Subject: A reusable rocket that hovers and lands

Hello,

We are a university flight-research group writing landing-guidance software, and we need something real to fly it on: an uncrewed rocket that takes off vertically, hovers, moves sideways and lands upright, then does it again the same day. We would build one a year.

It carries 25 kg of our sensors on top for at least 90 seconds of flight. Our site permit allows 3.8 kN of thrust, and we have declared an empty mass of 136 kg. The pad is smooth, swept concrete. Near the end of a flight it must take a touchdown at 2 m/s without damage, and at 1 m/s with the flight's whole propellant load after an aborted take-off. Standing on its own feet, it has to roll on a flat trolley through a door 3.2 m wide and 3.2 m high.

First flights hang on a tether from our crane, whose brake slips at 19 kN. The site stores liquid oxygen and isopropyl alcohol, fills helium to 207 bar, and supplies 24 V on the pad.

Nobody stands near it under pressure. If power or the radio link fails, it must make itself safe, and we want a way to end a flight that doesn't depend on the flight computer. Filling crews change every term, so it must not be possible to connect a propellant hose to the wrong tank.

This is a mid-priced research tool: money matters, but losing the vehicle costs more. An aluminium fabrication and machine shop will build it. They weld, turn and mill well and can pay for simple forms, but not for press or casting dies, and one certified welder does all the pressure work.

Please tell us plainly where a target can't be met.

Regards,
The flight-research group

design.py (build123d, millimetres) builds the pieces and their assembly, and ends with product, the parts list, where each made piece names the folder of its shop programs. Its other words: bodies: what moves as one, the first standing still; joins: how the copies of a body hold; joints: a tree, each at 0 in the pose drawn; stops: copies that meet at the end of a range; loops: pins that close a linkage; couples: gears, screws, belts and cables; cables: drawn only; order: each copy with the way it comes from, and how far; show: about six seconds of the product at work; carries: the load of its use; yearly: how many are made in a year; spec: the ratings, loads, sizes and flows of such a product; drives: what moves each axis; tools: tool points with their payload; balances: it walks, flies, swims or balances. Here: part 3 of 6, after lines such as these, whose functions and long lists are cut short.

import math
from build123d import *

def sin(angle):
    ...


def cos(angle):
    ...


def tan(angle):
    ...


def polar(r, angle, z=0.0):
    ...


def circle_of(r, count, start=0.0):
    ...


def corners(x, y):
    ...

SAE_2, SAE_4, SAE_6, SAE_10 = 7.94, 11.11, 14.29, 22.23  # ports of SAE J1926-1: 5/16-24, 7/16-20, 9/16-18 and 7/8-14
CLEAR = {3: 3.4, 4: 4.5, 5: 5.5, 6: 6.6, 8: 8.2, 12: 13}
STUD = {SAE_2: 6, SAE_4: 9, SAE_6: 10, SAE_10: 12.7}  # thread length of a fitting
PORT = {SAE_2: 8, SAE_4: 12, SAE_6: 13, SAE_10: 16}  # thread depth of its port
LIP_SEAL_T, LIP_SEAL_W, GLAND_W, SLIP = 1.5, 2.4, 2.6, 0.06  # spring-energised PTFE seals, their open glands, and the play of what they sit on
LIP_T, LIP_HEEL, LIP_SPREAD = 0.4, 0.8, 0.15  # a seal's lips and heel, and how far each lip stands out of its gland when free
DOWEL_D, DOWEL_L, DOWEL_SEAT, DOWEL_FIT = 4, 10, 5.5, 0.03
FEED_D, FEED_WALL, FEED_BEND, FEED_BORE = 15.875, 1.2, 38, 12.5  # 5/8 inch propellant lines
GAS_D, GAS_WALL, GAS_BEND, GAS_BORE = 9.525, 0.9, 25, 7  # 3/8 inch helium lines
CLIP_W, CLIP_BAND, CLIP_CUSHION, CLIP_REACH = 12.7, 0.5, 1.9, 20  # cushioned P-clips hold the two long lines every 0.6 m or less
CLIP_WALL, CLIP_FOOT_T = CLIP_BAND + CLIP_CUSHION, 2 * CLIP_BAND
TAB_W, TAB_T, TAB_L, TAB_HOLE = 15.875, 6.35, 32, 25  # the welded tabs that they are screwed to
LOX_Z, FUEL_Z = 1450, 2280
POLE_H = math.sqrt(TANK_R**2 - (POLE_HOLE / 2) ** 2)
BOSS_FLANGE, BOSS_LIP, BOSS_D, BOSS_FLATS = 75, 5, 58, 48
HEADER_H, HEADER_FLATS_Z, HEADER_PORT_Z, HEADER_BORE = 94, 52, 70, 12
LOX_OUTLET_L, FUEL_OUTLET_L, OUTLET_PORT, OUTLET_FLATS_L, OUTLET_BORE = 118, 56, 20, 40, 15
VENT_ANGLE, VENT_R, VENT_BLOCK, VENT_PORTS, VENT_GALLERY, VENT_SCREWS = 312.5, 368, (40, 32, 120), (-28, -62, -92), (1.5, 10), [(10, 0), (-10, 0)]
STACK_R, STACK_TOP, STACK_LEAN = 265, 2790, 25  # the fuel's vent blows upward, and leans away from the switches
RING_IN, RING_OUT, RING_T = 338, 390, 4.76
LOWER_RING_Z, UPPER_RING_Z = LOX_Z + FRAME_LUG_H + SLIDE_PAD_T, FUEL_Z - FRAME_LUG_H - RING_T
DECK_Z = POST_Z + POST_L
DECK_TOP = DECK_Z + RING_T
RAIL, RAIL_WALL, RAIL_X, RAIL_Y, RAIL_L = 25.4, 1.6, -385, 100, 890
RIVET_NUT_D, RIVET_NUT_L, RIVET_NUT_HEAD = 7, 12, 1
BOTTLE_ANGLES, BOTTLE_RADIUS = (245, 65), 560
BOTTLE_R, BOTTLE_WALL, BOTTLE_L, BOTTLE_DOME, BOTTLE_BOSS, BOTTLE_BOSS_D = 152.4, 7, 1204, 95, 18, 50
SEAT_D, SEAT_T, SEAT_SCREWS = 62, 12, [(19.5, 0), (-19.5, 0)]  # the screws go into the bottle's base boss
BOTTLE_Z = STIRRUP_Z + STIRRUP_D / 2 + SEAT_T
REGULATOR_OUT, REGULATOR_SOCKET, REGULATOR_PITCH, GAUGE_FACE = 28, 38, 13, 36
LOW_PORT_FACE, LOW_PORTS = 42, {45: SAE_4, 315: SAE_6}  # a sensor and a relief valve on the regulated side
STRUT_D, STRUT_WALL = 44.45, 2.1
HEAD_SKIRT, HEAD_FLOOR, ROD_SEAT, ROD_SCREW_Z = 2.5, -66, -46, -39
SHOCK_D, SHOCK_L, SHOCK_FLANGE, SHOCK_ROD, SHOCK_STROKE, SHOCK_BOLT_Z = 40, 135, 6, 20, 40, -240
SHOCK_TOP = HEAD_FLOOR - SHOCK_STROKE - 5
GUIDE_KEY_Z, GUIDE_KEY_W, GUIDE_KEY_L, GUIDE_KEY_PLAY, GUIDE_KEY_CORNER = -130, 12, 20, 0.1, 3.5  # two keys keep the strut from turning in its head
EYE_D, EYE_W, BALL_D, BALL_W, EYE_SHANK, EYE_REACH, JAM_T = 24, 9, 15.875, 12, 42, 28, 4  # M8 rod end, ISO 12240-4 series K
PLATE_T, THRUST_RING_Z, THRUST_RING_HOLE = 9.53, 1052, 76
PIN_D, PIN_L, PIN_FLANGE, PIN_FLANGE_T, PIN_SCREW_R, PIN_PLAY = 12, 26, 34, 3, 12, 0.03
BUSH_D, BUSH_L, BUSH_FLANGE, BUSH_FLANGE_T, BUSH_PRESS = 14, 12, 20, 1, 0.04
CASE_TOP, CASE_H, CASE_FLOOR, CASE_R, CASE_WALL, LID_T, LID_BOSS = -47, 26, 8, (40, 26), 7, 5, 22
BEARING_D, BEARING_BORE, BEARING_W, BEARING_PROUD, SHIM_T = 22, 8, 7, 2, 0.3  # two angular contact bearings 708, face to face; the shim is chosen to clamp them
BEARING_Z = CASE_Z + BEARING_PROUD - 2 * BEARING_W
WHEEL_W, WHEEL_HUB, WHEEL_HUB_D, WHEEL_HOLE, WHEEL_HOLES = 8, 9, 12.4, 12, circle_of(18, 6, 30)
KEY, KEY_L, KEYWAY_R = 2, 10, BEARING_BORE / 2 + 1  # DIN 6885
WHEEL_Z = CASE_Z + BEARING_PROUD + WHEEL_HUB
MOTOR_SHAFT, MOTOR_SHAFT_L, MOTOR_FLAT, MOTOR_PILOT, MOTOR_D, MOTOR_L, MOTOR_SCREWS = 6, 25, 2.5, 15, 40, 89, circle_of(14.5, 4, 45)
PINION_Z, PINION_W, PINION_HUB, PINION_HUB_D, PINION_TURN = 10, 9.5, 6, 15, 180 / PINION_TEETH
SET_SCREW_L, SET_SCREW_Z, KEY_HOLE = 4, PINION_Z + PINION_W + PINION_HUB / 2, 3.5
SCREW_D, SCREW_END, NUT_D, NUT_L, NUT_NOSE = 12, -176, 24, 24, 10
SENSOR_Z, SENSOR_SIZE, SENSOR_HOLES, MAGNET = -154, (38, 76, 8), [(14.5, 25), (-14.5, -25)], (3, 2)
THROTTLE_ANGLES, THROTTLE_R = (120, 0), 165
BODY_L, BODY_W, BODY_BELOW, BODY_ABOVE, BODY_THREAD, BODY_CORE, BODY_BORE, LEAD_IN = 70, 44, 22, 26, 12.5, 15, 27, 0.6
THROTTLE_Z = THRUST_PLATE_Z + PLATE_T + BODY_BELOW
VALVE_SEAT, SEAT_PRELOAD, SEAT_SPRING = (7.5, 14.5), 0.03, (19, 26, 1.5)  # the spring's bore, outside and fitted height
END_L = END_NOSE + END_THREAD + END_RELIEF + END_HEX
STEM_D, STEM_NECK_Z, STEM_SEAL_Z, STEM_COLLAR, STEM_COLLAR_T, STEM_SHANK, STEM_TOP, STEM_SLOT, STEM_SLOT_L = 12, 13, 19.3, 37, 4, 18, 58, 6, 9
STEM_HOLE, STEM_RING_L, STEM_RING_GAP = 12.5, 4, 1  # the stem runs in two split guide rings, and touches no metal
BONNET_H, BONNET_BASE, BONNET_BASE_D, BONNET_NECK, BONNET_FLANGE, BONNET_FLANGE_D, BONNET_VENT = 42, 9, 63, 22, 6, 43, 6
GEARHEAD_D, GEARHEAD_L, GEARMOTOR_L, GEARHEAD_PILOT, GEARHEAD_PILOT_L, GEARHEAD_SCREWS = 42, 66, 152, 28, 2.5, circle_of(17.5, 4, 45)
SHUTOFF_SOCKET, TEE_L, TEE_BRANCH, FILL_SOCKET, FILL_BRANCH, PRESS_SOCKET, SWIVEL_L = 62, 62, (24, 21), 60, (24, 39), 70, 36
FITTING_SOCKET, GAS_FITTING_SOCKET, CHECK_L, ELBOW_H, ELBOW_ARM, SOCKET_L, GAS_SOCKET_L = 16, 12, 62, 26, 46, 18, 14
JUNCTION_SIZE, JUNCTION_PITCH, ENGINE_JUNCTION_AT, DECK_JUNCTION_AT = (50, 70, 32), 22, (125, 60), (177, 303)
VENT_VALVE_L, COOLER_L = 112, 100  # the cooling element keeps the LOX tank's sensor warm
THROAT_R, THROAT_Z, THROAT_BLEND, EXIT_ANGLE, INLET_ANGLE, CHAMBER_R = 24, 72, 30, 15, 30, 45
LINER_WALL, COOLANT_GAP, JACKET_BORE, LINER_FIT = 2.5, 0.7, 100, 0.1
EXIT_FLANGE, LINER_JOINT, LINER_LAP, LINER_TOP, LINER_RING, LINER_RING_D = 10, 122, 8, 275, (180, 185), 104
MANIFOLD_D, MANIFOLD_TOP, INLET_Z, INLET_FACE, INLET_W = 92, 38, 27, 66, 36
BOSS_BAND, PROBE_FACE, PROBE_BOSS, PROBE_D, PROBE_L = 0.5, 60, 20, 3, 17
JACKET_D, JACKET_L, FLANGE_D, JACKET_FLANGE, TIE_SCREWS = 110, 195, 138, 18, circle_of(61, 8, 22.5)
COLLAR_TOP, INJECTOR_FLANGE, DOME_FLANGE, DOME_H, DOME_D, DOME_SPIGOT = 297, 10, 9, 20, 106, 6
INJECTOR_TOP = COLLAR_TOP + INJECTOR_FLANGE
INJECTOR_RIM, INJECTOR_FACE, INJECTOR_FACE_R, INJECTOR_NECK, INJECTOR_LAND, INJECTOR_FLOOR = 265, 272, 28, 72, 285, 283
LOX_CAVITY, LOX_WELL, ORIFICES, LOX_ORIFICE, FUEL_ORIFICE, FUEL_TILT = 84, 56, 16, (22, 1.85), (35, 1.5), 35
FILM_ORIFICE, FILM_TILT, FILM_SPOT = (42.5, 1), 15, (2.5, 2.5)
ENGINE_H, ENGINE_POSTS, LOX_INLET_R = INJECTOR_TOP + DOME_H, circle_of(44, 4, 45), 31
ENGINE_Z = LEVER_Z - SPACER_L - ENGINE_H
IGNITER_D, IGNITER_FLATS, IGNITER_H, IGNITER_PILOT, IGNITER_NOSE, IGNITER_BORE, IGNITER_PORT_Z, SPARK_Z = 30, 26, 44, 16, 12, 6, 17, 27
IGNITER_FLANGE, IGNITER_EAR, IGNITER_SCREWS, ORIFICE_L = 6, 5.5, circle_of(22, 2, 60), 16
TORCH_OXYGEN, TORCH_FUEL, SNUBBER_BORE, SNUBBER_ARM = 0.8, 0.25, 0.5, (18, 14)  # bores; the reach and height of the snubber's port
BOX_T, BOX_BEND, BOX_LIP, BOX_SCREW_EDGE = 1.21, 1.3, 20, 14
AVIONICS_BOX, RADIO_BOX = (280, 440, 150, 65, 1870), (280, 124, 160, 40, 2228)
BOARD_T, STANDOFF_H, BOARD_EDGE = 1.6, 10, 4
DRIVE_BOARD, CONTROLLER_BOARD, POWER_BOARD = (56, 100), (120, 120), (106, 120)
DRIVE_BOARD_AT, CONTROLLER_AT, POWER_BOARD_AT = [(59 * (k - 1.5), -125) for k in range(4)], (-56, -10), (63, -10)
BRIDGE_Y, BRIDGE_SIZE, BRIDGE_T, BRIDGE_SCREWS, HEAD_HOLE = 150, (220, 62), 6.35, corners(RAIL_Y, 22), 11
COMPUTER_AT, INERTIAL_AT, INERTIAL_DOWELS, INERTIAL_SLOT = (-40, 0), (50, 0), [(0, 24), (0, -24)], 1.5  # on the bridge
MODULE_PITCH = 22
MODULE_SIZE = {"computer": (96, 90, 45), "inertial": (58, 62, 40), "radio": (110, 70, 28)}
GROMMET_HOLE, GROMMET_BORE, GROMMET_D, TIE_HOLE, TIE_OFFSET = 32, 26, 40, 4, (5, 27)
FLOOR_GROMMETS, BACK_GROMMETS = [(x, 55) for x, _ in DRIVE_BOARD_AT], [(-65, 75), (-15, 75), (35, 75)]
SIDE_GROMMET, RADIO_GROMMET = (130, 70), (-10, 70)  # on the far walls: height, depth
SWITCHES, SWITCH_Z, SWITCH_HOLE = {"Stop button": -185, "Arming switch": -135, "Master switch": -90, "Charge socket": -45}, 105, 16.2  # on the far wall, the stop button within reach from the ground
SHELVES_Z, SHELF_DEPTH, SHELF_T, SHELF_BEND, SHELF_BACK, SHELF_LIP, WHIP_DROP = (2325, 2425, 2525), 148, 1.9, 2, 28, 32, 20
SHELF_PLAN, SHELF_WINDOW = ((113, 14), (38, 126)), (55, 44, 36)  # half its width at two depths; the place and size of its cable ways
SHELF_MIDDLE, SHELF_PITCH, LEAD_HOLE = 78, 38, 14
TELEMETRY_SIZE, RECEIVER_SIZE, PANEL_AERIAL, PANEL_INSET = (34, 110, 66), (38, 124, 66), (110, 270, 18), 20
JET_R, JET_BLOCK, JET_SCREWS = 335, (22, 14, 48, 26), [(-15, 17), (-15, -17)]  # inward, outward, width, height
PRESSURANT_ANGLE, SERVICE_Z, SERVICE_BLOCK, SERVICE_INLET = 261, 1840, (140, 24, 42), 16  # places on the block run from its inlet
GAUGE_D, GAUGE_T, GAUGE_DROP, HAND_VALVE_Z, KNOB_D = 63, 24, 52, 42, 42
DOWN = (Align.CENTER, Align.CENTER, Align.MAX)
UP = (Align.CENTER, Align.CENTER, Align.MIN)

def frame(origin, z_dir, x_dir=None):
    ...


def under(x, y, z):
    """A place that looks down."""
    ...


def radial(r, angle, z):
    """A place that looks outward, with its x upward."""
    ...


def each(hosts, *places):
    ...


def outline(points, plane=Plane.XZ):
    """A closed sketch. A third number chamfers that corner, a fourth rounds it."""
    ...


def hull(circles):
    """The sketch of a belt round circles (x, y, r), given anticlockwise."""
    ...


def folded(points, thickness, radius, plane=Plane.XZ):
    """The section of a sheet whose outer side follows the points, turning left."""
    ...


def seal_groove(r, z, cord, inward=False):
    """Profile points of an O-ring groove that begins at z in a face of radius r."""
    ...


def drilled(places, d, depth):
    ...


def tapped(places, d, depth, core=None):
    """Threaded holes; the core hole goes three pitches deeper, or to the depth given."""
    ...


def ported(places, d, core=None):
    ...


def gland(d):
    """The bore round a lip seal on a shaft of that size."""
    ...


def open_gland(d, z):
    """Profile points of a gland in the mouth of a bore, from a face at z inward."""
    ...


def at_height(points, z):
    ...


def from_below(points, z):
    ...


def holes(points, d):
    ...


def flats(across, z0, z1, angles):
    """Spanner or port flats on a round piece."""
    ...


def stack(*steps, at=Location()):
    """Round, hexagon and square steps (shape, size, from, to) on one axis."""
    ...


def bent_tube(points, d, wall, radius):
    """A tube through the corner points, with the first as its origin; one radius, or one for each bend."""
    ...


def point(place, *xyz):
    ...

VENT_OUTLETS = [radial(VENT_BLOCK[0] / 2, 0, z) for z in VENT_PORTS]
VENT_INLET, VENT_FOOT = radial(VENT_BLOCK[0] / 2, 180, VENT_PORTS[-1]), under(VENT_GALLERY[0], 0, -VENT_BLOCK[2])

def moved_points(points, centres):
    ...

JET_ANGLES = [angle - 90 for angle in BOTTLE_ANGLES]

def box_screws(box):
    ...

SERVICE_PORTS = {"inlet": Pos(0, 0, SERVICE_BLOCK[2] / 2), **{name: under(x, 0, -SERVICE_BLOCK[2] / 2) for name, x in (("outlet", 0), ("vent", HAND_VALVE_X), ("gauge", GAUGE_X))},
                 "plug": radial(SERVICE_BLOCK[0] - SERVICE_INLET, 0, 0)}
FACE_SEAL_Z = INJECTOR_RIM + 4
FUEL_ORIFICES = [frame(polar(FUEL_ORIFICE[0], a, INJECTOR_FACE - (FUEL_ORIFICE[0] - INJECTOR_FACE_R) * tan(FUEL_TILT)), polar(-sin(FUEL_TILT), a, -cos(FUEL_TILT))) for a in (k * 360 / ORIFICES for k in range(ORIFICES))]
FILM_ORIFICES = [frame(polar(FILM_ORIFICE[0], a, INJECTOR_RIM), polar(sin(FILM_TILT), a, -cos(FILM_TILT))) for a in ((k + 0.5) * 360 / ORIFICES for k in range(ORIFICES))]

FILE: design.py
def make_injector():
    """Sixteen pairs of jets: LOX straight down from the well, fuel slanting in from the neck. Between them 30 % of the fuel wets the wall."""
    spigot, land, well_top = CHAMBER_R - 0.05, (JACKET_BORE - SLIP) / 2, INJECTOR_TOP - 2 * DOME_SPIGOT
    dish = INJECTOR_FACE_R + (INJECTOR_FACE - INJECTOR_RIM) / tan(FUEL_TILT)
    with BuildPart() as injector:
        revolve(outline([(IGNITER_NOSE / 2, INJECTOR_FACE), (INJECTOR_FACE_R, INJECTOR_FACE), (dish, INJECTOR_RIM), (spigot, INJECTOR_RIM, 0.8), *seal_groove(spigot, FACE_SEAL_Z, 2), (spigot, LINER_TOP), (INJECTOR_NECK / 2, LINER_TOP), (INJECTOR_NECK / 2, INJECTOR_LAND),
                         (land, INJECTOR_LAND, 0.8), (land, COLLAR_TOP), (FLANGE_D / 2, COLLAR_TOP, 0.5), (FLANGE_D / 2, INJECTOR_TOP, 0.5), *open_gland(LOX_CAVITY, INJECTOR_TOP), (LOX_CAVITY / 2, well_top),
                         (LOX_WELL / 2, well_top), (LOX_WELL / 2, INJECTOR_FLOOR), *open_gland(IGNITER_NOSE, INJECTOR_FLOOR)]), Axis.Z)
        drilled(from_below(circle_of(LOX_ORIFICE[0], ORIFICES), INJECTOR_FACE), LOX_ORIFICE[1], INJECTOR_FLOOR - INJECTOR_FACE)
        drilled([place * Pos(0, 0, 1) for place in FUEL_ORIFICES], FUEL_ORIFICE[1], 12)
        drilled([place * Pos(0, 0, 1) for place in FILM_ORIFICES], FILM_ORIFICE[1], 12)
        drilled([place * Pos(0, 0, 1) for place in FILM_ORIFICES], FILM_SPOT[0], FILM_SPOT[1] + 1)
        with Locations(*each(FILM_ORIFICES, Pos(0, 0, -FILM_SPOT[1]))):  # the spot drill's point centres the fine drill
            Cone(FILM_ORIFICE[1] / 2, FILM_SPOT[0] / 2, (FILM_SPOT[0] - FILM_ORIFICE[1]) / 2 / tan(59), align=DOWN, mode=Mode.SUBTRACT)
        drilled(at_height(TIE_SCREWS, INJECTOR_TOP), CLEAR[6], INJECTOR_FLANGE)
    return injector.part


def make_lox_dome():
    """The igniter's flange shuts the gland in its top face."""
    spigot, bottom, ledge = (LOX_CAVITY - SLIP) / 2, INJECTOR_TOP - DOME_SPIGOT, INJECTOR_TOP + DOME_FLANGE
    with BuildPart() as dome:
        revolve(outline([(IGNITER_PILOT / 2, bottom), (spigot, bottom, 0.8), (spigot, INJECTOR_TOP), (FLANGE_D / 2, INJECTOR_TOP, 0.5), (FLANGE_D / 2, ledge, 0.5), (DOME_D / 2, ledge), (DOME_D / 2, ENGINE_H, 1), *open_gland(IGNITER_PILOT, ENGINE_H)]), Axis.Z)
        drilled([Pos(-LOX_INLET_R, 0, ENGINE_H)], FEED_BORE, ENGINE_H - bottom)
        ported([Pos(-LOX_INLET_R, 0, ENGINE_H)], SAE_10, PORT[SAE_10] + 3)
        tapped(at_height(IGNITER_SCREWS, ENGINE_H), 4, 12)
        tapped(at_height(ENGINE_POSTS, ENGINE_H), 6, 14, 16)
        drilled(at_height(TIE_SCREWS, ledge), CLEAR[6], DOME_FLANGE)
    return dome.part


IGNITER_TIP = INJECTOR_FACE - ENGINE_H
IGNITER_SHOULDER = INJECTOR_FLOOR + 0.1 - ENGINE_H
IGNITER_PORTS, SPARK_PORT = [radial(IGNITER_FLATS / 2, a, IGNITER_PORT_Z) for a in (90, 270)], radial(IGNITER_FLATS / 2, 0, SPARK_Z)


def make_igniter():
    """A spark torch. The oxygen arrives as gas from its warm hose: 3 g/s of it meet 2.1 g/s of fuel under the plug, and the flame leaves through the nose.
    Its flange sets where the ports point; the plug comes out sideways, between two spacers."""
    nose, pilot, hub = (IGNITER_NOSE - SLIP) / 2, (IGNITER_PILOT - SLIP) / 2, (0, 0, IGNITER_D / 2)
    with BuildPart() as igniter:
        revolve(outline([(0, IGNITER_TIP), (nose, IGNITER_TIP, 0.8), (nose, IGNITER_SHOULDER), (pilot, IGNITER_SHOULDER, 0.5), (pilot, 0), (IGNITER_D / 2, 0), (IGNITER_D / 2, IGNITER_H, 0.5), (0, IGNITER_H)]), Axis.Z)
        extrude(hull([circle for x, y in IGNITER_SCREWS for circle in ((x, y, IGNITER_EAR), hub)]), IGNITER_FLANGE, dir=(0, 0, 1))
        flats(IGNITER_FLATS, IGNITER_FLANGE, IGNITER_H, (0, 90, 180, 270))
        drilled(at_height(IGNITER_SCREWS, IGNITER_FLANGE), CLEAR[4], IGNITER_FLANGE)
        drilled([Pos(0, 0, IGNITER_H)], IGNITER_BORE, IGNITER_H - IGNITER_TIP)
        ported([Pos(0, 0, IGNITER_H)], SAE_2, IGNITER_H - 8)
        tapped([SPARK_PORT], 10, 10.5, IGNITER_FLATS / 2)
        ported(IGNITER_PORTS, SAE_2, IGNITER_FLATS / 2 - 1)
    return igniter.part


# ---------------------------------------------------------------- Boxes and boards
BOX_EDGE = BOX_T + BOX_BEND


def board_holes(size):
    return corners(size[0] / 2 - BOARD_EDGE, size[1] / 2 - BOARD_EDGE)


BOARD_SCREWS = moved_points(board_holes(DRIVE_BOARD), DRIVE_BOARD_AT) + moved_points(board_holes(CONTROLLER_BOARD), [CONTROLLER_AT]) + moved_points(board_holes(POWER_BOARD), [POWER_BOARD_AT])
MODULE_SCREWS = [(MODULE_PITCH, 0), (-MODULE_PITCH, 0)]
BRIDGE_HOLES, BRIDGE_DOWELS = moved_points(MODULE_SCREWS, [COMPUTER_AT, INERTIAL_AT]), moved_points(INERTIAL_DOWELS, [INERTIAL_AT])


def lid_screws(box):
    width, height, depth, slope, _ = box
    return [(s * (width / 2 - 12), y) for s in (1, -1) for y in (30 - height / 2, height / 2 - slope - 30)]


def floor_place(box, x, z):
    return frame((x, -box[1] / 2, z), (0, -1, 0))


def wall_place(box, side, y, z):
    return frame((side * box[0] / 2, y, z), (side, 0, 0))


def tie_holes(grommets):
    """Two holes beside each grommet, for the tie that holds its cables. The ties aren't drawn"""
    return moved_points([(s * TIE_OFFSET[0], -TIE_OFFSET[1]) for s in (1, -1)], grommets)


def chassis(box):
    """Back, two side walls with lips, and a floor; the back's outer face is z = 0."""
    width, height, depth, slope, _ = box
    x, y = width / 2, height / 2
    with BuildPart() as tray:
        extrude(folded([(BOX_LIP - x, depth), (-x, depth), (-x, 0), (x, 0), (x, depth), (x - BOX_LIP, depth)], BOX_T, BOX_BEND, Plane.XZ.offset(-y)), height - BOX_EDGE, dir=(0, -1, 0))
        extrude(folded([(-y, depth - BOX_EDGE), (-y, 0), (10 - y, 0)], BOX_T, BOX_BEND, Plane.YZ), x - BOX_EDGE, both=True)
        if slope:
            extrude(outline([(y - slope, depth + 1), (y - slope, depth - 5), (y - slope + 5, depth - 5), (y + 1, depth - slope - 1), (y + 1, depth + 1)], Plane.YZ), width, both=True, mode=Mode.SUBTRACT)
        drilled(at_height(lid_screws(box), depth), 5.4, BOX_T)  # for clinch nuts M4
        drilled(at_height(box_screws(box), BOX_T), CLEAR[5], BOX_T)
    return tray.part

def make_avionics_box():
    with BuildPart() as tray:
        add(chassis(AVIONICS_BOX))
        drilled(at_height(BOARD_SCREWS, BOX_T), 4.2, BOX_T)  # for clinch stand-offs M3
        drilled(at_height(moved_points(BRIDGE_SCREWS, [(0, BRIDGE_Y)]), BOX_T), CLEAR[5], BOX_T)
        drilled(at_height(moved_points(BRIDGE_HOLES, [(0, BRIDGE_Y)]), BOX_T), HEAD_HOLE, BOX_T)
        for spots, d in ((list, GROMMET_HOLE), (tie_holes, TIE_HOLE)):
            drilled(from_below(spots(BACK_GROMMETS), 0) + [floor_place(AVIONICS_BOX, x, z) for x, z in spots(FLOOR_GROMMETS)] + [wall_place(AVIONICS_BOX, -1, y, z) for y, z in spots([SIDE_GROMMET])], d, BOX_T)
        drilled([wall_place(AVIONICS_BOX, -1, y, SWITCH_Z) for y in SWITCHES.values()], SWITCH_HOLE, BOX_T)
    return tray.part


def make_sensor_bridge():
    """A stiff seat for the inertial unit and the computer, screwed through the box's back to both rails."""
    with BuildPart() as bridge:
        with BuildSketch():
            RectangleRounded(*BRIDGE_SIZE, 6)
            holes(BRIDGE_SCREWS + BRIDGE_HOLES, CLEAR[5])
            holes(BRIDGE_DOWELS, DOWEL_D - DOWEL_FIT)
        extrude(amount=BRIDGE_T)
    return bridge.part


def make_radio_box():
    """The termination receiver has a box of its own."""
    with BuildPart() as tray:
        add(chassis(RADIO_BOX))
        drilled(at_height(MODULE_SCREWS, BOX_T), CLEAR[5], BOX_T)
        drilled([wall_place(RADIO_BOX, -1, *RADIO_GROMMET)], GROMMET_HOLE, BOX_T)
        drilled([wall_place(RADIO_BOX, -1, y, z) for y, z in tie_holes([RADIO_GROMMET])], TIE_HOLE, BOX_T)
    return tray.part


def lid_top(box):
    return box[1] / 2 + (0.3 if box[3] else BOX_BEND) + BOX_T


def box_lid(box):
    width, height, depth, slope, _ = box
    top, front = lid_top(box), depth + BOX_T
    knee = [(top, front - slope + 1), (top - slope + 1, front)] if slope else [(top, front)]
    with BuildPart() as lid:
        extrude(folded([(top, 0), *knee, (-height / 2, front)], BOX_T, BOX_BEND, Plane.YZ), width / 2, both=True)
        drilled(at_height(lid_screws(box), front), CLEAR[4], BOX_T)
    return lid.part


def make_avionics_lid():
    return box_lid(AVIONICS_BOX)


def make_radio_lid():
    return box_lid(RADIO_BOX)


SHELF_TOP, WHIP_PLACE = frame((0, 0, SHELF_MIDDLE), (0, 1, 0), (-1, 0, 0)), Pos(0, -WHIP_DROP, SHELF_DEPTH)
SHELF_SCREWS, SHELF_RAIL_SCREWS = [(0, SHELF_PITCH), (0, -SHELF_PITCH)], [(s * RAIL_Y, -BOX_SCREW_EDGE) for s in (1, -1)]


def make_radio_shelf():
    """Its back spans both rails; it tapers to a lip, which takes a whip aerial. The back's outer face is z = 0, the top y = 0."""
    (wide, root), (narrow, neck) = SHELF_PLAN
    across, deep, window = SHELF_WINDOW
    plan = [(wide, -1), (wide, root), (narrow, neck), (narrow, SHELF_DEPTH + 1)]
    with BuildPart() as shelf:
        extrude(folded([(-SHELF_BACK, 0), (0, 0), (0, SHELF_DEPTH), (-SHELF_LIP, SHELF_DEPTH)], SHELF_T, SHELF_BEND, Plane.YZ), wide, both=True)
        extrude(outline(plan + [(-x, z) for x, z in plan[::-1]]), 2 * SHELF_LIP, both=True, mode=Mode.INTERSECT)
        drilled(at_height(SHELF_RAIL_SCREWS, SHELF_T) + each([SHELF_TOP], *at_height(SHELF_SCREWS, 0)), CLEAR[5], SHELF_T)
        drilled(each([SHELF_TOP], *[Pos(s * across, deep - SHELF_MIDDLE) for s in (1, -1)]), window, SHELF_T)
        drilled([SHELF_TOP], LEAD_HOLE, SHELF_T)
        drilled([WHIP_PLACE], 10.2, SHELF_T)
    return shelf.part


def board(size):
    with BuildPart() as bare:
        with BuildSketch():
            Rectangle(*size)
            holes(board_holes(size), 3.2)
        extrude(amount=BOARD_T)
    return bare.part


def make_drive_board():
    return board(DRIVE_BOARD)


def make_controller_board():
    return board(CONTROLLER_BOARD)


def make_power_board():
    return board(POWER_BOARD)


# ---------------------------------------------------------------- Rigid lines, by their corners
LOX_HEADER, FUEL_HEADER = Pos(0, 0, LOX_Z + POLE_H) * Rot(0, 0, 270), Pos(0, 0, FUEL_Z + POLE_H) * Rot(0, 0, 90)
LOX_OUTLET, FUEL_OUTLET = Rot(0, 0, THROTTLE_ANGLES[0] - 90) * under(0, 0, LOX_Z - POLE_H), under(0, 0, FUEL_Z - POLE_H)
OUTLETS = [(LOX_OUTLET, LOX_OUTLET_L - OUTLET_PORT), (FUEL_OUTLET, FUEL_OUTLET_L - OUTLET_PORT)]
THROTTLES = [Rot(0, 0, a) * Pos(THROTTLE_R, 0, THROTTLE_Z) * Rot(0, 0, 90) for a in THROTTLE_ANGLES]
END_FACE = VALVE_SEAT[1] + END_L
BOTTLES = [Rot(0, 0, a) * Pos(BOTTLE_RADIUS, 0, 0) for a in BOTTLE_ANGLES]
REGULATOR_Z = BOTTLE_Z + BOTTLE_L
GAS_Z = REGULATOR_Z + REGULATOR_OUT
JET_BLOCKS = [Rot(0, 0, a) * Pos(JET_R, 0, DECK_TOP) for a in JET_ANGLES]
ENGINE = Pos(0, 0, ENGINE_Z)


def clip_r(d):
    return d / 2 + CLIP_WALL


def rim_r(d):
    """How far from the axis a tube runs that is clamped to the rim of a ring."""
    return math.hypot(RING_OUT + TAB_T + clip_r(d), CLIP_REACH)


def header_port(header, angle):
    return header * radial(BOSS_FLATS / 2, angle, HEADER_PORT_Z)


FEED_FITTINGS = [outlet * radial(BOSS_FLATS / 2, 0, z) for outlet, z in OUTLETS]
SHUTOFFS = [throttle * radial(END_FACE, 180, 0) for throttle in THROTTLES]
SERVICE = Pos(polar(rim_r(GAS_D), PRESSURANT_ANGLE, SERVICE_Z))
CHECK_VALVES, HOSE_FITTINGS = [SERVICE * SERVICE_PORTS["inlet"], header_port(FUEL_HEADER, 0)], [SERVICE * SERVICE_PORTS["outlet"], header_port(LOX_HEADER, 0)]
JET_FITTINGS = [block * radial(JET_BLOCK[0], 180, JET_BLOCK[3] / 2) for block in JET_BLOCKS]
PRESS_VALVES, FILL_TEE = each(CHECK_VALVES, Pos(0, 0, CHECK_L)), SHUTOFFS[1] * Pos(0, 0, SHUTOFF_SOCKET) * Rot(0, 0, 270)
VENTS = Rot(0, 0, VENT_ANGLE) * Pos(VENT_R, 0, UPPER_RING_Z)
SWIVELS = [VENTS * VENT_OUTLETS[0] * Rot(0, 0, 90), header_port(FUEL_HEADER, 90)]
VENT_VALVES = each(SWIVELS, Pos(0, 0, SWIVEL_L))
VENT_FITTINGS = [header_port(LOX_HEADER, 90), VENTS * VENT_INLET, VENT_VALVES[1] * Pos(0, 0, VENT_VALVE_L)]
FUEL_ELBOW = ENGINE * radial(INLET_FACE, 90, INLET_Z)
RISER_Z, RISER_END = 622, 75


def rim_clip(d, angle, z):
    """A clamp round an upright tube at that bearing, above the plate that lies at z."""
    tab = angle + math.degrees(math.asin(CLIP_REACH / rim_r(d)))
    return frame(polar(rim_r(d), angle, z + TAB_HOLE), (0, 0, 1), polar(1, tab + 90))


def clip_foot(d):
    """Where a clamp's foot lies on its tab."""
    return Pos(CLIP_REACH, clip_r(d), 0)


# The fuel line leans out from under its tank, is clamped upright at the lower ring, and sweeps round the LOX tank in a rolled curve
FUEL_LINE_R, FUEL_SWEEP, FUEL_STRAIGHT, FUEL_LEANS, FUEL_DROP = rim_r(FEED_D), 560, (1690, 1560), (18, 40), (232, 1020)
FIRE_SLEEVE_D, FIRE_SLEEVE_GRIP, FIRE_SLEEVE_TOP, FIRE_SLEEVE_SHORT = 23, 0.2, 1625, 20  # it ends that far short of the next bend


def regulator_end(bottle, side, run):
    return [point(bottle, -REGULATOR_SOCKET - run, side * REGULATOR_PITCH, GAS_Z), point(bottle, -REGULATOR_SOCKET, side * REGULATOR_PITCH, GAS_Z)]


FUEL_OUT_Z, STACK_Z = FEED_FITTINGS[1].position.Z, VENT_FITTINGS[2].position.Z
LOX_FEED = [point(FEED_FITTINGS[0], 0, 0, FITTING_SOCKET), point(FEED_FITTINGS[0], 0, 0, 200 - BOSS_FLATS / 2), point(SHUTOFFS[0], 0, 0, 200 - END_FACE), point(SHUTOFFS[0], 0, 0, SHUTOFF_SOCKET)]
FUEL_KNEES = [z + s * FUEL_SWEEP * tan(angle / 2) for z, s, angle in zip(FUEL_STRAIGHT, (1, -1), FUEL_LEANS)]
FUEL_FEED = [point(FEED_FITTINGS[1], 0, 0, FITTING_SOCKET), (FUEL_LINE_R - (FUEL_OUT_Z - FUEL_KNEES[0]) * tan(FUEL_LEANS[0]), 0, FUEL_OUT_Z), *[(FUEL_LINE_R, 0, z) for z in FUEL_KNEES],
             (FUEL_DROP[0], 0, FUEL_KNEES[1] - (FUEL_LINE_R - FUEL_DROP[0]) / tan(FUEL_LEANS[1])), (FUEL_DROP[0], 0, FUEL_DROP[1]), point(FILL_TEE, 0, 0, 220), point(FILL_TEE, 0, 0, FILL_SOCKET)]
FUEL_BENDS = [FEED_BEND, FUEL_SWEEP, FUEL_SWEEP, FEED_BEND, FEED_BEND, FEED_BEND]
FIRE_SLEEVE = [(FUEL_LINE_R, 0, FIRE_SLEEVE_TOP), FUEL_FEED[3], Vector(FUEL_FEED[4]) + Vector(sin(FUEL_LEANS[1]), 0, cos(FUEL_LEANS[1])) * FIRE_SLEEVE_SHORT]
FUEL_RISER = [point(FUEL_ELBOW, ELBOW_ARM - SOCKET_L, 0, ELBOW_H), (0, INLET_FACE + ELBOW_H, RISER_Z), (RISER_END, INLET_FACE + ELBOW_H, RISER_Z)]
LOX_PRESSURANT = [point(PRESS_VALVES[0], 0, 0, PRESS_SOCKET), point(SERVICE, 0, 0, GAS_Z - SERVICE_Z), *regulator_end(BOTTLES[0], 1, 70)]
FUEL_PRESSURANT = [point(PRESS_VALVES[1], 0, 0, PRESS_SOCKET), point(PRESS_VALVES[1], 0, 0, 135), *regulator_end(BOTTLES[1], 1, 90)]
JET_LINE = [point(JET_FITTINGS[0], 0, 0, GAS_FITTING_SOCKET), point(JET_FITTINGS[0], 0, 0, 75), *regulator_end(BOTTLES[0], -1, 110)]
VENT_LINE = [point(fitting, 0, 0, z) for fitting, span in zip(VENT_FITTINGS, ((FITTING_SOCKET, 90), (80, FITTING_SOCKET))) for z in span]
VENT_STACK = [point(VENT_FITTINGS[2], 0, 0, FITTING_SOCKET), (-STACK_R, 0, STACK_Z), ((STACK_TOP - STACK_Z) * tan(STACK_LEAN) - STACK_R, 0, STACK_TOP)]
DROP_CLIP = Pos(FUEL_DROP[0], 0, THRUST_RING_Z + TAB_HOLE)
CLIPS = [(rim_clip(FEED_D, 0, LOWER_RING_Z), FEED_D), (DROP_CLIP, FEED_D), *[(rim_clip(GAS_D, PRESSURANT_ANGLE, z), GAS_D) for z in (UPPER_RING_Z, DECK_Z)]]


def make_lox_feed_line():
    return bent_tube(LOX_FEED, FEED_D, FEED_WALL, FEED_BEND)


def make_fuel_feed_line():
    return bent_tube(FUEL_FEED, FEED_D, FEED_WALL, FUEL_BENDS)


def make_vent_line():
    return bent_tube(VENT_LINE, FEED_D, FEED_WALL, FEED_BEND)


def make_vent_stack():
    return bent_tube(VENT_STACK, FEED_D, FEED_WALL, FEED_BEND)


def make_fuel_riser():
    return bent_tube(FUEL_RISER, FEED_D, FEED_WALL, FEED_BEND)


def make_lox_pressurant_line():
    return bent_tube(LOX_PRESSURANT, GAS_D, GAS_WALL, GAS_BEND)


def make_fuel_pressurant_line():
    return bent_tube(FUEL_PRESSURANT, GAS_D, GAS_WALL, GAS_BEND)


def make_jet_line():
    return bent_tube(JET_LINE, GAS_D, GAS_WALL, GAS_BEND)


# ---------------------------------------------------------------- Bought parts
CAP_HEAD, NUT_SIZE = {3: 5.5, 4: 7, 5: 8.5, 6: 10, 8: 13, 10: 16}, {5: 8, 8: 13, 10: 16, 16: 20}


def make_screw(d, length):
    with BuildPart() as screw:
        stack(("round", d, -length, 0), ("round", CAP_HEAD[d], 0, d))
        with BuildSketch(Plane.XY.offset(d)):
            RegularPolygon(0.4 * d, 6, major_radius=False)
        extrude(amount=-0.55 * d, mode=Mode.SUBTRACT)
    return screw.part


def make_set_screw():
    with BuildPart() as screw:
        revolve(outline([(0, -SET_SCREW_L), (1.5, -SET_SCREW_L, 0.35), (1.5, 0), (0, 0)]), Axis.Z)
        with BuildSketch():
            RegularPolygon(0.75, 6, major_radius=False)
        extrude(amount=-1.5, mode=Mode.SUBTRACT)
    return screw.part


def make_button_screw(d, length):
    with BuildPart() as screw:
        revolve(outline([(0, -length), (d / 2, -length), (d / 2, 0), (0.95 * d, 0), (0.95 * d, 0.1 * d), (0.4 * d, 0.55 * d), (0, 0.55 * d)]), Axis.Z)
    return screw.part


def make_nut(d, height, collar=0):
    with BuildPart() as nut:
        stack(("hex", NUT_SIZE[d], 0, height), *[("round", 1.4 * d, height, height + collar)] * bool(collar))
        drilled([under(0, 0, 0)], d, height + collar)
    return nut.part


def make_clinch_nut():
    with BuildPart() as nut:
        stack(("round", 5.4, -0.9, 0), ("round", 7.9, 0, 2))
        drilled([Pos(0, 0, 2)], 4, 3)
    return nut.part


def make_shoulder_screw(d, length, thread, thread_l, head, head_l):
    """The origin is the foot of its shoulder."""
    with BuildPart() as screw:
        stack(("round", thread, -thread_l, 0), ("round", d - PIN_PLAY, 0, length), ("round", head, length, length + head_l))
        with BuildSketch(Plane.XY.offset(length + head_l)):
            RegularPolygon(d / 4, 6, major_radius=False)
        extrude(amount=-0.6 * head_l, mode=Mode.SUBTRACT)
    return screw.part


def make_bolt(length):
    """ISO 4014 M8, whose shank is plain where the eyes bear on it."""
    with BuildPart() as bolt:
        stack(("round", 8, -length, 0), ("hex", NUT_SIZE[8], 0, 5.3))
    return bolt.part


def make_line_clip(d):
    """A loop round a tube along z; its doubled foot lies on the side of +y."""
    with BuildPart() as clip:
        with BuildSketch():
            Circle(clip_r(d))
            with Locations((0, clip_r(d))):
                Rectangle(CLIP_REACH + CLIP_W / 2, CLIP_FOOT_T, align=(Align.MIN, Align.MAX))
            Circle(d / 2 + CLIP_CUSHION, mode=Mode.SUBTRACT)
        extrude(amount=CLIP_W / 2, both=True)
        drilled([clip_foot(d) * radial(0, 90, 0)], CLEAR[5], CLIP_FOOT_T)
    return clip.part


def make_clip_cushion(d):
    with BuildPart() as cushion:
        Cylinder(d / 2 + CLIP_CUSHION, CLIP_W)
        Cylinder(d / 2, CLIP_W, mode=Mode.SUBTRACT)
    return cushion.part


def make_fire_sleeve():
    """It is pushed over the alcohol's line where that passes the cold tank and faces the plume."""
    return bent_tube(FIRE_SLEEVE, FIRE_SLEEVE_D, (FIRE_SLEEVE_D - FEED_D + FIRE_SLEEVE_GRIP) / 2, FUEL_SWEEP)


def make_rivet_nut():
    """Its shank is drawn straight, without the bulb that setting raises behind the wall"""
    with BuildPart() as nut:
        stack(("round", RIVET_NUT_D, -RIVET_NUT_L, 0), ("round", 10, 0, RIVET_NUT_HEAD))
        drilled([Pos(0, 0, RIVET_NUT_HEAD)], 5, RIVET_NUT_L + RIVET_NUT_HEAD)
        drilled([Pos(0, 0, RIVET_NUT_HEAD)], CLEAR[5], RIVET_NUT_L / 2)
    return nut.part


def make_ring(bore, outside, width):
    with BuildPart() as ring:
        revolve(outline([(bore / 2, 0), (outside / 2, 0), (outside / 2, width), (bore / 2, width)]), Axis.Z)
    return ring.part


def make_guide_ring():
    """Its gap lets it shrink in the cold without gripping the stem."""
    with BuildPart() as ring:
        add(make_ring(STEM_D, gland(STEM_D), STEM_RING_L))
        Box(STEM_D, STEM_RING_GAP, STEM_RING_L, align=(Align.MIN, Align.CENTER, Align.MIN), mode=Mode.SUBTRACT)
    return ring.part


def make_o_ring(bore, cord):
    with BuildPart() as ring:
        Torus((bore + cord) / 2, cord / 2)
    return ring.part


def make_lip_seal(d):
    """A cup, drawn free, that opens downward to the pressure. The spring between its lips isn't drawn"""
    inner, outer, root = d / 2 - LIP_SPREAD, gland(d) / 2 + LIP_SPREAD, LIP_SEAL_W - LIP_HEEL
    with BuildPart() as seal:
        revolve(outline([(inner, 0), (inner + LIP_T, 0), (d / 2 + LIP_T, root), (gland(d) / 2 - LIP_T, root), (outer - LIP_T, 0), (outer, 0), (gland(d) / 2, LIP_SEAL_W), (d / 2, LIP_SEAL_W)]), Axis.Z)
    return seal.part


def make_pin(d, length):
    with BuildPart() as pin:
        Cylinder(d / 2, length, align=UP)
    return pin.part


PISTON_D, PISTON_L, PISTON_Z = 30, 10, SHOCK_TOP - 40
SHOCK_HOLES, SHOCK_HOLE_L = [radial(SHOCK_D / 2, a, GUIDE_KEY_Z) for a in (0, 180)], 8.5


def make_shock_body():
    """Drawn about the fork's bolt. It stands on the main strut's end by its flange, and a cross bolt keeps it in."""
    shoulder = SHOCK_TOP - SHOCK_FLANGE
    with BuildPart() as body:
        revolve(outline([(0, shoulder - SHOCK_L), (SHOCK_D / 2, shoulder - SHOCK_L, 1), (SHOCK_D / 2, shoulder), (STRUT_D / 2, shoulder), (STRUT_D / 2, SHOCK_TOP, 1), (0, SHOCK_TOP)]), Axis.Z)
        drilled([Pos(0, 0, SHOCK_TOP)], SHOCK_ROD, SHOCK_TOP - PISTON_Z)
        drilled([Pos(0, 0, PISTON_Z)], PISTON_D, PISTON_L + SHOCK_STROKE)
        drilled([radial(SHOCK_D / 2, 0, SHOCK_BOLT_Z)], CLEAR[8], SHOCK_D)
        drilled(SHOCK_HOLES, 6, SHOCK_HOLE_L)
    return body.part


def make_shock_rod():
    rod, piston = (SHOCK_ROD - SLIP) / 2, (PISTON_D - SLIP) / 2
    with BuildPart() as plunger:
        revolve(outline([(0, PISTON_Z - PISTON_L), (piston, PISTON_Z - PISTON_L), (piston, PISTON_Z), (rod, PISTON_Z), (rod, ROD_SEAT, 0.8), (0, ROD_SEAT)]), Axis.Z)
        drilled([Pos(0, 0, ROD_SEAT)], 6, 13)
    return plunger.part


EYE_STUD = 24


def make_lifting_eye():
    """A hoist ring: its bolt is tightened on a bush, about which the ring swivels."""
    with BuildPart() as eye:
        stack(("round", 12, -EYE_STUD, 0), ("round", 34, 0, 20))
        with Locations((0, 0, 38)):
            Torus(21, 5.5, rotation=(90, 0, 0))
    return eye.part


def make_key():
    with BuildPart() as key:
        Box(KEY, KEY, KEY_L, align=UP)
    return key.part


def make_bush(length):
    with BuildPart() as bush:
        stack(("round", BUSH_D + BUSH_PRESS, BUSH_FLANGE_T - length, 0), ("round", BUSH_FLANGE, 0, BUSH_FLANGE_T))
        drilled([Pos(0, 0, BUSH_FLANGE_T)], PIN_D + 0.02, length)
    return bush.part


def make_rod_end():
    with BuildPart() as eye:
        Cylinder(EYE_D / 2, EYE_W, rotation=(90, 0, 0))
        stack(("round", 8, -EYE_SHANK, -BALL_D / 2))
        Sphere(BALL_D / 2 + 0.02, mode=Mode.SUBTRACT)
    return eye.part


def make_rod_end_ball():
    with BuildPart() as ball:
        Sphere(BALL_D / 2)
        Box(BALL_D + 1, BALL_D + 1, BALL_W, mode=Mode.INTERSECT)
        Cylinder(4.01, BALL_D, mode=Mode.SUBTRACT)
    return ball.part


def make_grommet():
    lip, groove, bore = GROMMET_D / 2, GROMMET_HOLE / 2, GROMMET_BORE / 2
    with BuildPart() as grommet:
        revolve(outline([(bore, 3), (lip, 3, 1), (lip, 0), (groove, 0), (groove, -BOX_T), (groove + 1.5, -BOX_T), (groove - 1, -BOX_T - 4), (bore, -BOX_T - 4)]), Axis.Z)
    return grommet.part


def make_helium_bottle():
    with BuildPart() as bottle:
        with BuildSketch(Plane.XZ):
            for wall, mode in ((0, Mode.ADD), (BOTTLE_WALL, Mode.SUBTRACT)):
                with Locations((0, BOTTLE_BOSS + BOTTLE_DOME), (0, BOTTLE_L - BOTTLE_BOSS - BOTTLE_DOME)):
                    Ellipse(BOTTLE_R - wall, BOTTLE_DOME - wall, mode=mode)
                with Locations((0, BOTTLE_L / 2)):
                    Rectangle(2 * (BOTTLE_R - wall), BOTTLE_L - 2 * (BOTTLE_BOSS + BOTTLE_DOME), mode=mode)
            with Locations((0, 0), (0, BOTTLE_L - BOTTLE_BOSS - 5)):
                Rectangle(BOTTLE_BOSS_D, BOTTLE_BOSS + 5, align=(Align.CENTER, Align.MIN))
            split(bisect_by=Plane.YZ)
        revolve(axis=Axis.Z)
        tapped([Pos(0, 0, BOTTLE_L)], SAE_10, PORT[SAE_10], 40)
        drilled(from_below(SEAT_SCREWS, 0), 5, 11)
    return bottle.part


def stud(thread):
    return ("round", thread, -STUD[thread], 0)


def make_regulator():
    """With its seat of 2.5 mm stuck open it passes 76 g/s, which the relief valve on its regulated side lets out at 31 bar."""
    sockets = [Pos(0, s * REGULATOR_PITCH, 0) * radial(0, 180, REGULATOR_OUT) for s in (1, -1)]
    reach = REGULATOR_SOCKET + GAS_SOCKET_L
    with BuildPart() as regulator:
        stack(stud(SAE_10), ("round", 50, 0, 44), ("hex", 32, 44, 54), ("round", 12, 54, 62))
        for socket in sockets:
            stack(("round", 14, 0, reach - 16), ("hex", 17.5, reach - 16, reach), at=socket)
        stack(("round", 12, 0, 32), ("hex", 14, 32, 44), at=radial(0, 270, REGULATOR_OUT))  # purge hose
        stack(("round", 12, 0, 28), ("hex", 16, 28, 38), at=radial(0, 0, REGULATOR_OUT))  # fill coupling
        stack(("round", 20, 0, GAUGE_FACE), at=radial(0, 90, REGULATOR_OUT))
        drilled([radial(GAUGE_FACE, 90, REGULATOR_OUT)], SAE_4, PORT[SAE_4])
        for angle, size in LOW_PORTS.items():
            stack(("round", size + 7, 0, LOW_PORT_FACE), at=radial(0, angle, REGULATOR_OUT))
        for angle, size in LOW_PORTS.items():
            drilled([radial(LOW_PORT_FACE, angle, REGULATOR_OUT)], size, PORT[size])
            drilled([radial(LOW_PORT_FACE, angle, REGULATOR_OUT)], GAS_BORE, LOW_PORT_FACE)
        drilled([socket * Pos(0, 0, reach) for socket in sockets], GAS_D, GAS_SOCKET_L)
        drilled([socket * Pos(0, 0, reach) for socket in sockets], GAS_BORE, reach)
        drilled([radial(16, 90, REGULATOR_OUT)], GAS_BORE - 1, 32)
        drilled([Pos(0, 0, REGULATOR_OUT + 4)], GAS_BORE + 1, REGULATOR_OUT + 20)
    return regulator.part


def tube_socket(place, length, d):
    """The passage of a fitting whose tube end lies at that length."""
    bore, depth = (FEED_BORE, SOCKET_L) if d == FEED_D else (GAS_BORE, GAS_SOCKET_L)
    drilled([place * Pos(0, 0, length + depth)], d, depth)
    drilled([place * Pos(0, 0, length)], bore, length + (STUD[SAE_10] if place == Location() else 0))


def make_feed_fitting():
    with BuildPart() as fitting:
        stack(stud(SAE_10), ("hex", 25.4, 0, 8), ("round", 21, 8, 16), ("hex", 25.4, 16, FITTING_SOCKET + SOCKET_L))
        tube_socket(Location(), FITTING_SOCKET, FEED_D)
    return fitting.part


def make_gas_fitting():
    with BuildPart() as fitting:
        stack(stud(SAE_6), ("hex", 17.5, 0, 6), ("round", 14, 6, 12), ("hex", 17.5, 12, GAS_FITTING_SOCKET + GAS_SOCKET_L))
        tube_socket(Location(), GAS_FITTING_SOCKET, GAS_D)
    return fitting.part


def make_check_valve():
    return adapter(SAE_6, 22, CHECK_L, GAS_BORE)


def make_pressurising_valve():
    """The check valve's swivel nut holds it, and the helium line goes into its socket."""
    z, d, height = COIL_AT["pressurising"]
    with BuildPart() as valve:
        stack(stud(SAE_6), ("hex", 19, 0, z - 22), ("square", 26, z - 22, z + 22), ("round", 14, z + 22, PRESS_SOCKET), ("hex", 17.5, PRESS_SOCKET, PRESS_SOCKET + GAS_SOCKET_L))
        stack(("round", 18, 13, 18), ("round", d, 18, height), at=radial(0, 0, z))
        tube_socket(Location(), PRESS_SOCKET, GAS_D)
    return valve.part


def make_fill_tee():
    """Its tube stub goes into the fuel's shut-off valve, at the lowest point of the line. Its branch looks outward, away from the oxygen's coupling."""
    reach, z = FILL_BRANCH
    with BuildPart() as tee:
        stack(("round", FEED_D, 0, z - 13), ("square", 26, z - 13, z + 13), ("round", 21, z + 13, FILL_SOCKET), ("hex", 25.4, FILL_SOCKET, FILL_SOCKET + SOCKET_L))
        stack(("round", 22, 13, reach), at=radial(0, 0, z))
        tube_socket(Location(), FILL_SOCKET, FEED_D)
        drilled([radial(reach, 0, z)], GAS_BORE, reach)
        drilled([radial(reach, 0, z)], SAE_6, PORT[SAE_6])
    return tee.part


def adapter(thread, flats_across, length, bore):
    """A stud at one end, and a port of the same thread at the other."""
    with BuildPart() as unit:
        stack(stud(thread), ("hex", flats_across, 0, length))
        drilled([Pos(0, 0, length)], bore, length + STUD[thread])
        drilled([Pos(0, 0, length)], thread, PORT[thread])
    return unit.part


def make_swivel():
    """Its nut turns, so a vent valve goes on without its coil swinging round."""
    return adapter(SAE_6, 19, SWIVEL_L, GAS_BORE)


def make_torch_orifice(bore):
    return adapter(SAE_2, 12, ORIFICE_L, bore)


SNUBBER_PORT = radial(SNUBBER_ARM[0], 0, SNUBBER_ARM[1])


def make_sensor_snubber():
    """An elbow whose fine bore keeps the flame from the chamber's sensor."""
    reach, z = SNUBBER_ARM
    with BuildPart() as elbow:
        stack(stud(SAE_2), ("hex", 12, 0, 6), ("square", 13, 6, z + 6.5))
        stack(("round", 12.5, 0, reach), at=radial(0, 0, z))
        drilled([SNUBBER_PORT], SAE_2, PORT[SAE_2])
        drilled([SNUBBER_PORT], 2, reach + 1)
        drilled([Pos(0, 0, z)], SNUBBER_BORE, z + STUD[SAE_2])
    return elbow.part


def make_cooling_element():
    """A finned stand-off, in which the gas stands still and takes the air's temperature."""
    with BuildPart() as element:
        stack(stud(SAE_4), ("hex", 17, 0, 8), ("round", 9, 8, COOLER_L - 18), *[("round", 24, z, z + 1.5) for z in range(30, COOLER_L - 20, 10)], ("hex", 19, COOLER_L - 18, COOLER_L))
        drilled([Pos(0, 0, COOLER_L)], 3, COOLER_L + STUD[SAE_4])
        drilled([Pos(0, 0, COOLER_L)], SAE_4, PORT[SAE_4])
    return element.part


def make_gauge():
    """It hangs by its stem, and its dial looks along +x."""
    dial = radial(0, 0, GAUGE_DROP)
    with BuildPart() as gauge:
        stack(stud(SAE_4), ("hex", 17, 0, 8), ("square", 12, 8, GAUGE_DROP - GAUGE_D / 2 + 2))
        stack(("round", GAUGE_D - 3, -GAUGE_T / 2, GAUGE_T / 2 - 6), ("round", GAUGE_D, GAUGE_T / 2 - 6, GAUGE_T / 2), at=dial)
        drilled([dial * Pos(0, 0, GAUGE_T / 2)], GAUGE_D - 8, 2)
        drilled([under(0, 0, -STUD[SAE_4])], 4, STUD[SAE_4] + 6)
    return gauge.part


def make_hand_valve():
    """Its knob looks along +x, and its nozzle blows past the hand."""
    z = HAND_VALVE_Z
    with BuildPart() as valve:
        stack(stud(SAE_6), ("hex", 19, 0, 8), ("round", 15, 8, z - 16), ("square", 22, z - 16, z + 16), ("hex", 17, z + 16, z + 26), ("round", 12, z + 26, z + 70))
        stack(("hex", 16, 11, 22), ("round", 8, 22, 34), ("round", KNOB_D, 34, 46), at=radial(0, 0, z))
        drilled([radial(46, 0, z) * Pos(x, y) for x, y in circle_of(KNOB_D / 2 + 2, 6)], 12, 12)
        drilled([under(0, 0, -STUD[SAE_6])], GAS_BORE, z)
        drilled([Pos(0, 0, z + 70)], GAS_BORE, 64)
    return valve.part


def make_port_plug():
    with BuildPart() as plug:
        stack(stud(SAE_6), ("hex", 17.5, 0, 6))
    return plug.part


def make_elbow():
    arm = radial(0, 0, ELBOW_H)
    with BuildPart() as elbow:
        stack(stud(SAE_10), ("hex", 25.4, 0, 8), ("square", 24, 8, ELBOW_H + 12))
        stack(("round", 21, 12, ELBOW_ARM - SOCKET_L), ("hex", 25.4, ELBOW_ARM - SOCKET_L, ELBOW_ARM), at=arm)
        tube_socket(arm, ELBOW_ARM - SOCKET_L, FEED_D)
        drilled([Pos(0, 0, ELBOW_H + 7)], FEED_BORE + 0.5, ELBOW_H + 20)
    return elbow.part


UNION_L = 26


def make_hose_union():
    with BuildPart() as union:
        stack(("hex", 25.4, -SOCKET_L, 0), ("round", 21, 0, 8), ("hex", 27, 8, UNION_L))
        drilled([under(0, 0, -SOCKET_L)], FEED_D, SOCKET_L)
        drilled([Pos(0, 0, UNION_L)], FEED_BORE, UNION_L)
    return union.part


COIL_AT = {"shut-off": (32, 44, 80), "vent": (61, 64, 88), "pressurising": (36, 32, 62)}  # along the valve, diameter, height


def make_shutoff_valve():
    z, d, height = COIL_AT["shut-off"]
    with BuildPart() as valve:
        stack(stud(SAE_10), ("hex", 25.4, 0, 8), ("square", 36, 8, 56), ("round", 21, 56, SHUTOFF_SOCKET), ("hex", 25.4, SHUTOFF_SOCKET, SHUTOFF_SOCKET + SOCKET_L))
        stack(("round", 24, 18, 24), ("round", d, 24, height), at=radial(0, 0, z))
        stack(("hex", 12, 18, 28), at=radial(0, 270, z))  # tap for the igniter
        tube_socket(Location(), SHUTOFF_SOCKET, FEED_D)
    return valve.part


def make_vent_valve():
    z, d, height = COIL_AT["vent"]
    with BuildPart() as valve:
        stack(stud(SAE_6), ("hex", 19, 0, 8), ("round", 16, 8, z - 27), ("square", 34, z - 27, z + 27), ("round", 30, z + 27, VENT_VALVE_L))
        stack(("round", 26, 17, 24), ("round", d, 24, height), at=radial(0, 0, z))
        drilled([under(0, 0, -STUD[SAE_6])], GAS_BORE, z)
        drilled([Pos(0, 0, VENT_VALVE_L)], FEED_BORE, 40)
        drilled([Pos(0, 0, VENT_VALVE_L)], SAE_10, PORT[SAE_10])
    return valve.part


def make_hose_tee():
    reach, z = TEE_BRANCH
    with BuildPart() as tee:
        stack(stud(SAE_10), ("hex", 25.4, 0, 8), ("square", 26, 8, 34), ("round", 21, 34, 42), ("hex", 27, 42, TEE_L))
        stack(("round", 20, 13, reach), at=radial(0, 0, z))
        drilled([Pos(0, 0, TEE_L)], FEED_BORE, TEE_L + STUD[SAE_10])
        drilled([radial(reach, 0, z)], 4, reach)
        drilled([radial(reach, 0, z)], SAE_4, PORT[SAE_4])
    return tee.part


def screw_in(thread, flats_across, d, length, tip_d=0, tip_l=0):
    """A round unit on a hexagon and a threaded stud, with a nipple or socket at its end."""
    with BuildPart() as unit:
        stack(stud(thread), ("hex", flats_across, 0, 6), ("round", d, 6, length), *[("round", tip_d, length, length + tip_l)] * bool(tip_l))
        drilled([under(0, 0, -STUD[thread])], 0.45 * thread, STUD[thread] + 3)
    return unit.part


SMALL_VALVE, TORCH_VALVE, PRESSURE_SENSOR, CHAMBER_SENSOR = (24, 48, 11, 10), (19, 38, 8, 8), (20, 52, 13, 12), (13, 34, 9, 8)  # body and tip: diameter, length
THERMOCOUPLE_L, SPARK_PLUG_L = 20, 34


def make_relief_valve():
    return screw_in(SAE_6, 25, 28, 56, 20, 16)


def make_burst_disc():
    return screw_in(SAE_6, 22, 18, 10)


def make_fill_valve():
    return screw_in(SAE_6, 22, 26, 40, 18, 16)

def make_lox_fill_valve():
    """Larger than the alcohol's coupling, and keyed by three bayonet pins: neither ground hose fits the other tank."""
    with BuildPart() as valve:
        add(screw_in(SAE_10, 27, 32, 48, 26, 22))
        for k in range(3):
            stack(("round", 5, 12, 16), at=radial(0, 120 * k, 60))
    return valve.part


def make_pressure_sensor():
    return screw_in(SAE_4, 19, *PRESSURE_SENSOR)


def make_purge_valve():
    return screw_in(SAE_4, 16, *SMALL_VALVE)


def make_igniter_valve():
    return screw_in(SAE_2, 12, *TORCH_VALVE)


def make_chamber_sensor():
    return screw_in(SAE_2, 12, *CHAMBER_SENSOR)


def make_thermocouple():
    with BuildPart() as probe:
        stack(("round", PROBE_D, -PROBE_L, 0), stud(SAE_2), ("hex", 12, 0, 6), ("round", 9, 6, THERMOCOUPLE_L))
    return probe.part


def make_roll_jet():
    with BuildPart() as jet:
        add(screw_in(SAE_6, 19, 24, 46))
        revolve(outline([(0, 46), (5, 46), (8, 62), (7, 62), (2, 48), (0, 48)]), Axis.Z)
    return jet.part


def make_spark_plug():
    with BuildPart() as plug:
        stack(("round", 10, -8.5, 0), ("hex", 14, 0, 8), ("round", 9, 8, 20), ("round", 15, 20, SPARK_PLUG_L))
    return plug.part


def make_servo_motor():
    with BuildPart() as motor:
        stack(("round", MOTOR_PILOT - 0.04, 0, 2), ("round", MOTOR_D, 18 - MOTOR_L, 0), ("round", MOTOR_D - 4, -MOTOR_L, 18 - MOTOR_L))
        drilled([Pos(0, 0, 2)], MOTOR_SHAFT + 0.05, MOTOR_L - 4)
        drilled([Pos(0, 0, -10)], 25, 54)
        drilled(at_height(MOTOR_SCREWS, 0), 3, 7)
    return motor.part


def make_servo_rotor():
    with BuildPart() as rotor:
        stack(("round", MOTOR_SHAFT - 0.01, 8 - MOTOR_L, MOTOR_SHAFT_L), ("round", 24, -63.9, -10.1))
        with Locations((MOTOR_FLAT, 0, PINION_Z + PINION_W - 2)):
            Box(2, MOTOR_SHAFT, MOTOR_SHAFT_L, align=(Align.MIN, Align.CENTER, Align.MIN), mode=Mode.SUBTRACT)
    return rotor.part


SCREW_TOP, KEY_Z = CASE_TOP - 2, WHEEL_Z - WHEEL_HUB + 3


def make_ball_screw():
    with BuildPart() as screw:
        stack(("round", BEARING_BORE, BEARING_Z, SCREW_TOP), ("round", SCREW_D, SCREW_END, BEARING_Z))
        with Locations((BEARING_BORE / 2 - 1.2, 0, KEY_Z)):
            Box(KEY, KEY, KEY_L, align=(Align.MIN, Align.CENTER, Align.MIN), mode=Mode.SUBTRACT)
    return screw.part


def make_ball_nut():
    with BuildPart() as nut:
        stack(("round", NUT_D, 0, NUT_L), ("round", 20, -NUT_NOSE, 0))
        drilled([Pos(0, 0, NUT_L)], SCREW_D + 0.06, NUT_L + NUT_NOSE)
    return nut.part


def make_stroke_sensor():
    with BuildPart() as sensor:
        with BuildSketch():
            RectangleRounded(*SENSOR_SIZE[:2], 4)
            holes(SENSOR_HOLES, CLEAR[3])
        extrude(amount=SENSOR_SIZE[2])
    return sensor.part


def make_gearmotor():
    with BuildPart() as motor:
        stack(("round", GEARHEAD_PILOT, -2, 0), ("round", GEARHEAD_D, 0, GEARHEAD_L), ("round", MOTOR_D, GEARHEAD_L, GEARMOTOR_L - 16), ("round", MOTOR_D - 4, GEARMOTOR_L - 16, GEARMOTOR_L))
        drilled([under(0, 0, -2)], 12.05, 22)
        drilled([under(0, 0, 20)], 30, 10.2)
        drilled(from_below(GEARHEAD_SCREWS, 0), 4, 9)
    return motor.part


def make_gearmotor_output():
    tongue = STEM_TOP + 0.5 - BODY_ABOVE - BONNET_H
    with BuildPart() as shaft:
        stack(("round", 12, tongue - STEM_SLOT_L, 20.1), ("round", 29, 20.1, 30.1))
        flats(STEM_SLOT, tongue - STEM_SLOT_L, tongue, (90, 270))
    return shaft.part


def cased(size, screws, radius=4):
    """A unit in a case, with M5 holes in its back."""
    with BuildPart() as unit:
        with BuildSketch():
            RectangleRounded(size[0], size[1], radius)
        extrude(amount=size[2])
        chamfer(unit.faces().sort_by(Axis.Z)[-1].edges(), 2)
        drilled(from_below(screws, 0), 5, 12)
    return unit.part


JUNCTION_SCREWS = [(0, JUNCTION_PITCH), (0, -JUNCTION_PITCH)]
PANEL_SHIFT = PANEL_AERIAL[1] / 2 + PANEL_INSET - SHELF_MIDDLE
PANEL_HOLES = moved_points(SHELF_SCREWS, [(0, -PANEL_SHIFT)])


def make_inertial_unit():
    """One dowel places it by a hole, the other turns it by a slot."""
    with BuildPart() as unit:
        add(cased(MODULE_SIZE["inertial"], MODULE_SCREWS))
        drilled(from_below(INERTIAL_DOWELS[:1], 0), DOWEL_D + DOWEL_FIT, DOWEL_SEAT)
        with BuildSketch(), Locations(INERTIAL_DOWELS[1]):
            SlotCenterToCenter(INERTIAL_SLOT, DOWEL_D + 2 * DOWEL_FIT, rotation=90)
        extrude(amount=DOWEL_SEAT, mode=Mode.SUBTRACT)
    return unit.part
